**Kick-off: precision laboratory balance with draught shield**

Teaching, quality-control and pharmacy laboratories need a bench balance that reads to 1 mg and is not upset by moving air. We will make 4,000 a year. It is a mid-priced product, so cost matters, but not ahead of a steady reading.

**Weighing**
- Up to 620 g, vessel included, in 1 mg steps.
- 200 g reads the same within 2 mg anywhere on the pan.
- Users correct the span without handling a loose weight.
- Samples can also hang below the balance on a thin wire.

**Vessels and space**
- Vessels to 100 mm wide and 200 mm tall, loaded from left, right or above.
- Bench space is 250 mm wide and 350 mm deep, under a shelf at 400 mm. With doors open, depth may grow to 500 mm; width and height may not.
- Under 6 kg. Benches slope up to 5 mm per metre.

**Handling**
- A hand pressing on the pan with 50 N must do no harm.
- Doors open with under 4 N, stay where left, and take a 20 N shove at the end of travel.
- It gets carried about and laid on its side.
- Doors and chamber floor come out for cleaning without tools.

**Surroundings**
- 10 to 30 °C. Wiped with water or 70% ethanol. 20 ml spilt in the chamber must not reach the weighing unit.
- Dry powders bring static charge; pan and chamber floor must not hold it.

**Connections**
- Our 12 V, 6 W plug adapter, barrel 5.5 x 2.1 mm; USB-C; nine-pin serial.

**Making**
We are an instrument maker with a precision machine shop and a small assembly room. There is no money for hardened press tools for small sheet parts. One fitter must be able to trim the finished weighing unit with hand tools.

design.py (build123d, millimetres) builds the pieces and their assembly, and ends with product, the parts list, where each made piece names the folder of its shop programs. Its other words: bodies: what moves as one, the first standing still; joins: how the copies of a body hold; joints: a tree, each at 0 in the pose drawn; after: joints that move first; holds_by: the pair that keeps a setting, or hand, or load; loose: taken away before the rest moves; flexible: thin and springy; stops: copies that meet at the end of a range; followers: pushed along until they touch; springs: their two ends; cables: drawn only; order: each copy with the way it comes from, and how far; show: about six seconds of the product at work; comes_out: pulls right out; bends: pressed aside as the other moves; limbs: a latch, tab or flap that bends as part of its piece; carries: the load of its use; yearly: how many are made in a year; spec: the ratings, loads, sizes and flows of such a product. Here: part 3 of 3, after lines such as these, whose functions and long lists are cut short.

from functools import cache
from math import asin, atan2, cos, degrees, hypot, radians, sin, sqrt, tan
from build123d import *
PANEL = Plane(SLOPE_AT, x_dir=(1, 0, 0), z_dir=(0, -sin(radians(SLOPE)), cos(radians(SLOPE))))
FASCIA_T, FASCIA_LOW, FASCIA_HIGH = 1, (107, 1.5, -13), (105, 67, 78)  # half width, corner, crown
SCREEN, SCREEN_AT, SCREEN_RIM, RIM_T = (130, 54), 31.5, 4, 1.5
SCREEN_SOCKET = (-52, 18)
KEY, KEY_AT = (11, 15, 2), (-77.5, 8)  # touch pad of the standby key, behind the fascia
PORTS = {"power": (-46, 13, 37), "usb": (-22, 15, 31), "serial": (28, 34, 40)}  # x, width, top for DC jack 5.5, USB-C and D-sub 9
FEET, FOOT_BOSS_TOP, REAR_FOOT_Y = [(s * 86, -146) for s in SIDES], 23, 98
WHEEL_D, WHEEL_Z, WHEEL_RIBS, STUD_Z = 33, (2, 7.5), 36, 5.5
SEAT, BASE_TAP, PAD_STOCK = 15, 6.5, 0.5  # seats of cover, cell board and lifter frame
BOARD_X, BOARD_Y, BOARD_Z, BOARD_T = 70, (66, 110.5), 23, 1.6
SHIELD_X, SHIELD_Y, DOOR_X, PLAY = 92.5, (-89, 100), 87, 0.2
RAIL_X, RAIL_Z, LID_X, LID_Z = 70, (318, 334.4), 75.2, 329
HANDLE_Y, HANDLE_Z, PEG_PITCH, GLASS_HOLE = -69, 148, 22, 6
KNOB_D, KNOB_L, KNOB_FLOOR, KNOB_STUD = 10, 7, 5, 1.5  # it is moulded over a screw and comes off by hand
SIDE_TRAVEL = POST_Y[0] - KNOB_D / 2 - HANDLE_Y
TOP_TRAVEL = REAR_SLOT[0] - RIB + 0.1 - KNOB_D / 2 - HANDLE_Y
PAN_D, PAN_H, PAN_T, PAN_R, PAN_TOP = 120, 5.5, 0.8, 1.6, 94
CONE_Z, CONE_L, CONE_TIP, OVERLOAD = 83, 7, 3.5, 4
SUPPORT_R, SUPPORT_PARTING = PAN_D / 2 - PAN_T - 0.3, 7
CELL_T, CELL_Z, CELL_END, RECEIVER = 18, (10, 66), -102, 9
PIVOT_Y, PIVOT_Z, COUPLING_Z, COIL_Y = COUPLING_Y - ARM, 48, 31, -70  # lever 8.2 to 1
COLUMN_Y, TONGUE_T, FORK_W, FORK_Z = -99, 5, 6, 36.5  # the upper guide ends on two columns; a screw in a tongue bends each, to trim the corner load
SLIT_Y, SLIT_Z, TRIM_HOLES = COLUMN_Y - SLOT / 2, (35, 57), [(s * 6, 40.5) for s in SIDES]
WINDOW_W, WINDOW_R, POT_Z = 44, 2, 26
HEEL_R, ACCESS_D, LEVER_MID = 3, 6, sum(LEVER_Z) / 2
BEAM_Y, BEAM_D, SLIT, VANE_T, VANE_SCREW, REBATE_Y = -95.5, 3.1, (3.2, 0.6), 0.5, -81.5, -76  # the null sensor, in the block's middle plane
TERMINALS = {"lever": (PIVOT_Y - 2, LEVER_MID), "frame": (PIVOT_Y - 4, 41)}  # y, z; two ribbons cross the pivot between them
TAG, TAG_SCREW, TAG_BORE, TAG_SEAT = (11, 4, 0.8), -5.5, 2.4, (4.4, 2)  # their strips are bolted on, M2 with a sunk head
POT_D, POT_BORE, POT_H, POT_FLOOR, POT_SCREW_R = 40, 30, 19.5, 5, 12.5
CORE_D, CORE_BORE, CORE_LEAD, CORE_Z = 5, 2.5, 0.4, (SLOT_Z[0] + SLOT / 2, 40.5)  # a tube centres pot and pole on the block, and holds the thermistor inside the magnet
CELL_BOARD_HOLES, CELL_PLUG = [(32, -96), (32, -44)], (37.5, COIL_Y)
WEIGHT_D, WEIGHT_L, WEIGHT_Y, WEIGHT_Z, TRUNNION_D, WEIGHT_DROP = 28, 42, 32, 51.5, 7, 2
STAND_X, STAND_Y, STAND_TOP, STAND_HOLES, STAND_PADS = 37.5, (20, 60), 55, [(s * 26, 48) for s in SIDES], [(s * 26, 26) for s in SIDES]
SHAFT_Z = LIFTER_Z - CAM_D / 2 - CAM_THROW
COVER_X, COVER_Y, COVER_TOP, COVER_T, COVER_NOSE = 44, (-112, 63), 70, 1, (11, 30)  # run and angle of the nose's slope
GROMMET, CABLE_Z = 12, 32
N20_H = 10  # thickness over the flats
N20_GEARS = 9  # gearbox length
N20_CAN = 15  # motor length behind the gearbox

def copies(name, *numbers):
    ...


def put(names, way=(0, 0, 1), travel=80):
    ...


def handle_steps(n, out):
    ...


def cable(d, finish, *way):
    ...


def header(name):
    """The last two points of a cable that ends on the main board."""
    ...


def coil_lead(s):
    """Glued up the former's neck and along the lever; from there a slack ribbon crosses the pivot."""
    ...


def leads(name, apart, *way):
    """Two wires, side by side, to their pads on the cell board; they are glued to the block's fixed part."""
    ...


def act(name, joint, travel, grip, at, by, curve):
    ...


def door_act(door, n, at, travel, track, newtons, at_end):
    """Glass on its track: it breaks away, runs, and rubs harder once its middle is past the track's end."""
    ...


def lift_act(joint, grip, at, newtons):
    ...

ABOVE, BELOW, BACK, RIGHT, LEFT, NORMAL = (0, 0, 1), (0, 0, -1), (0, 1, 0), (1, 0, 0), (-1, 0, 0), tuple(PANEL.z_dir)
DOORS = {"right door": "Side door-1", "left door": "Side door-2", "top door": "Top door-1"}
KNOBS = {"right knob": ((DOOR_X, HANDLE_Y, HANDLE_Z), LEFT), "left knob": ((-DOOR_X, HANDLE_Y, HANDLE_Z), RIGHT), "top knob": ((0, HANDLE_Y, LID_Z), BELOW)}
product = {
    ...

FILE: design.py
    # Plugs and the display's service loop are left out; the coil's leads start on top of the coil
    "cables": [
        cable(3, "grey plastic", ((*CELL_PLUG, SEAT + BOARD_T + 2), ABOVE), ((*CELL_PLUG, CABLE_Z - 5), ABOVE), ((COVER_X - 2, COIL_Y, CABLE_Z), RIGHT), ((COVER_X + 3, COIL_Y, CABLE_Z), RIGHT),
              ((54, -50, 42), BACK), ((54, 60, 45), BACK), *header("cell")),
        cable(3, "grey plastic", ((STAND_X + N20_GEARS + N20_CAN + 2.5, WEIGHT_Y, SHAFT_Z + N20_H / 2), ABOVE), ((64, 55, 42), BACK), *header("motor")),
        cable(3.5, "grey plastic", (tuple(PANEL.from_local_coords((SCREEN_SOCKET[0], SCREEN_AT + SCREEN_SOCKET[1], -FASCIA_T - 11))), tuple(-PANEL.z_dir)),
              ((-56, -105, 38), BACK), ((-56, 55, 44), BACK), *header("display")),
        cable(2, "grey plastic", (tuple(PANEL.from_local_coords((*KEY_AT, -FASCIA_T - KEY[2]))), BELOW), ((-72, -150, 34), BACK), ((-62, -105, 34), BACK), ((-62, 55, 40), BACK), *header("key")),
        *coil_lead(1), *coil_lead(-1),
        *leads("coil", 3, ((CELL_T / 2 + TAG[2], TERMINALS["frame"][0], TERMINALS["frame"][1] - 1), BELOW), ((CELL_T / 2 + 0.5, -36, 25), (0, -1, 0)), ((20, -48, 24), RIGHT)),
        *leads("thermistor", 0.8, ((0, COIL_Y, POT_Z + POT_FLOOR + 1), BELOW), ((0, COIL_Y, CORE_Z[0]), BELOW), ((4, COIL_Y, CORE_Z[0] - 0.5), RIGHT), ((19, -64, 21), RIGHT)),
        *leads("LED", 2.5, ((-CELL_T / 2 - 1, BEAM_Y, LEVER_MID), LEFT), ((-13, -99, 44), BELOW), ((-8, -104, SLIT_Z[0]), RIGHT), ((10, -104, SLIT_Z[0]), RIGHT)),
        *[wire for name, s in (("upper diode", 1), ("lower diode", -1)) for wire in leads(
            name, 1, ((FORK_W / 2, BEAM_Y, LEVER_MID + 0.6 * s), RIGHT), ((CELL_T / 2 + 1, BEAM_Y, LEVER_MID + 0.6 * s), RIGHT), ((20 + s, -91, 38), BELOW))]],
    "order": [
        put("Base-1"), put("Rear foot-1", BELOW, 10), put("Hook plug-1", BELOW, 10),
        *[step for n in (1, 2) for step in ({"group": f"foot {n}", "steps": [put(f"Foot screw-{n}"), put(f"Foot wheel-{n}", BELOW, 15)]}, put(f"@foot {n}", BELOW, 30))],
        {"group": "lifter", "steps": [
            put("Lifter frame-1"), put(["Gear motor-1", "Motor shaft-1"], RIGHT, 15), put(copies("Motor screw", 1, 2), LEFT, 10), {"put": ["Cam-1"], "path": [[-5.8, 0, 0], [0, 0, 50]]},
            put("Cam screw-1", travel=10), put("Cam journal-1", LEFT, 20), put("Lifter-1"), put("Lifter pin-1", RIGHT, 85), put(copies("Clip", 1, 2), travel=20)]},
        put("@lifter"), put(copies("Standoff", 1, 2)),
        {"group": "cell", "steps": [
            put("Cell block-1"), put("Lower liner-1", BELOW, 15), put(copies("Corner-load screw", 1, 2), (0, -1, 0), 15),
            put("Photodiode-1", travel=20), put("Infrared LED-1", LEFT, 10),
            put(copies("Terminal screw", 1, 2), LEFT, 25), put(copies("Terminal", 1, 2), RIGHT, 10), put(copies("Terminal nut", 1, 2), RIGHT, 10),
            {"group": "magnet", "steps": [
                put("Magnet pot-1"), put("Magnet-1"), put("Pole disc-1"), {"group": "coil", "steps": [put("Coil former-1"), put("Coil-1")]}, put("@coil")]},
            put("@magnet", RIGHT, 40), {"group": "core", "steps": [put("Core tube-1"), put("Thermistor-1", BELOW, 25)]}, put("@core", BELOW, 35),
            put(copies("Pot screw", 1, 2), BELOW, 25), put("Coil screw-1"), put("Magnet cover-1", LEFT, 45), put(copies("Magnet screw", 1, 2, 3)),
            put("Vane-1", (0, -1, 0), 35), put("Vane screw-1", RIGHT, 20), put("Vane nut-1", LEFT, 10), put("Stop pin-1", RIGHT, 15),
            put("Carrier-1", BACK, 20), put(copies("Short screw", 1, 2), BACK, 20), put("Overload spring-1"), put("Stem-1"),
            {"group": "bush", "steps": [put("Stem bush-1"), put("Upper liner-1")]}, put("@bush")]},
        put("@cell"), put(copies("Cell screw", 1, 2)), put("Cell board-1"), put(copies("Short screw", 12, 13)),
        put("Weight-1"), put("Keeper spring-1"), put(copies("Short screw", 3, 4)),
        {"group": "cover", "steps": [put("Cell cover-1"), put("Weight bumper-1", BELOW, 60), put("Earth spring-1"), put("Frame screw-3")]},
        put("@cover"), put(copies("Short screw", 5, 6)), put("Grommet-1", RIGHT, 10),
        put("Main board-1"), put(copies("Short screw", 7, 8, 9, 10, 11)),
        {"group": "housing", "steps": [
            put("Housing-1"), put(copies("Insert", 1, 2, 3, 4)), put("Display-1", travel=30), put("Bubble level-1"), put("Fascia-1", NORMAL, 20), put("Front foil-1", NORMAL, 20), put("Standby key-1", BELOW, 40)]},
        put("@housing"), put(copies("Housing screw", 1, 2, 3, 4), BELOW),
        {"group": "shield", "steps": [put("Shield frame-1"), put(copies("Post", 1, 2)), put(copies("Post screw", 1, 2), BELOW, 20)]},
        put("@shield"), put(copies("Thumb screw", 1, 2, 3, 4)), put("Floor plate-1", travel=250), put("Pan support-1"), put("Pan-1"),
        put(["Front pane-1", "Rear pane-1"], travel=250),
        {"group": "right door", "steps": [put("Side door-1"), *handle_steps(1, Vector(1, 0, 0))]}, put("@right door", travel=260),
        {"group": "left door", "steps": [put("Side door-2"), *handle_steps(2, Vector(-1, 0, 0))]}, put("@left door", travel=260),
        {"group": "roof", "steps": [
            put("Rear bar-1"), put(["Right rail-1", "Left rail-1"]), put(copies("Frame screw", 1, 2), BELOW, 20), put("Top door-1", (0, 1, 0), 200), *handle_steps(3, Vector(0, 0, 1))]},
        put("@roof"), put(copies("Post screw", 3, 4)), put(copies("Screw cap", 1, 2), travel=10)],
    "show": [
        {"light": True, "seconds": 0.5}, {"move": {"right door": SIDE_TRAVEL}, "seconds": 1.2}, {"move": {"top door": TOP_TRAVEL, "left door": SIDE_TRAVEL}, "seconds": 1.2},
        {"move": {"right door": 0, "left door": 0, "top door": 0}, "seconds": 1.3}, {"move": {"cam": 360}, "seconds": 2, "steady": True}],
    "carries": [{"on": ["Pan-1"], "newtons": 6.1}],
    "spec": {
        "size": [219, 317, 345], "grams": 4800, "volts": 12, "watts": 2,
        "mates": [],  # the flat pan takes any vessel; no face has a labware standard
        "wetted": ["Pan-1", "Floor plate-1", "Shield frame-1", "Front pane-1", "Rear pane-1", *DOORS.values()], "meets": ["water", "ethanol"], "range_c": [10, 30],
        "acts": [
            act("level by a foot", "right foot", 720, "Foot wheel-1", [FEET[0][0] + WHEEL_D / 2, FEET[0][1], sum(WHEEL_Z) / 2], [["Foot screw-1", "Base-1"], "friction on the bench"], [[0, 0], [5, 45], [20, 35], [720, 35]]),
            door_act("right door", 1, [DOOR_X + 10, HANDLE_Y, HANDLE_Z], SIDE_TRAVEL, "Shield frame-1", 1.1, 2.2),
            door_act("left door", 2, [-DOOR_X - 10, HANDLE_Y, HANDLE_Z], SIDE_TRAVEL, "Shield frame-1", 1.1, 2.2),
            door_act("top door", 3, [0, HANDLE_Y, LID_Z + 10], TOP_TRAVEL, "Right rail-1", 0.7, 2.5),
            *[act(f"unscrew the {knob} to take its door out", knob, 8 * 360, f"Knob-{n}", list(Vector(at) + Vector(axis) * KNOB_FLOOR + Vector(0, KNOB_D / 2, 0)),
                  [[f"Knob screw-{n}", f"Insert-{n + 4}"]], [[0, 0], [5, 60], [30, 3], [8 * 360, 2]]) for n, (knob, (at, axis)) in enumerate(KNOBS.items(), 1)],
            # In the next three, grip names the piece that vessel, finger or plug meets
            {"act": "set a vessel on the pan", "mate": "beaker 100 ml", "from": 0, "to": 10, "grip": "Pan-1", "at": [0, 0, PAN_TOP], "hold": "Base-1", "by": ["its weight"],
             "curve": [[0, -0.5], [9.9, -0.5], [10, 0]], "source": "worked"},
            {"act": "touch tare", "mate": "fingertip", "from": 0, "to": 0.5, "grip": "Display-1", "at": list(PANEL.from_local_coords((0, 10, 0))), "hold": "Base-1", "by": ["touch screen"],
             "curve": [[0, 0], [0.5, 1]], "source": "guessed"},
            {"act": "plug in the adapter", "mate": "DC plug 5.5 x 2.1", "from": 0, "to": 9, "grip": "Main board-1", "at": [PORTS["power"][0], BOARD_Y[1], BOARD_Z + 8], "hold": "Base-1",
             "by": ["the socket's spring contacts"], "curve": [[0, 0], [3, 10], [5, 6], [9, 12]], "source": "guessed"},
            lift_act("pan", "Pan-1", [PAN_D / 2, 0, PAN_TOP - PAN_H / 2], 0.8),
            lift_act("support", "Pan support-1", [SUPPORT_R, 0, CONE_Z + SUPPORT_PARTING], 0.8)]}}
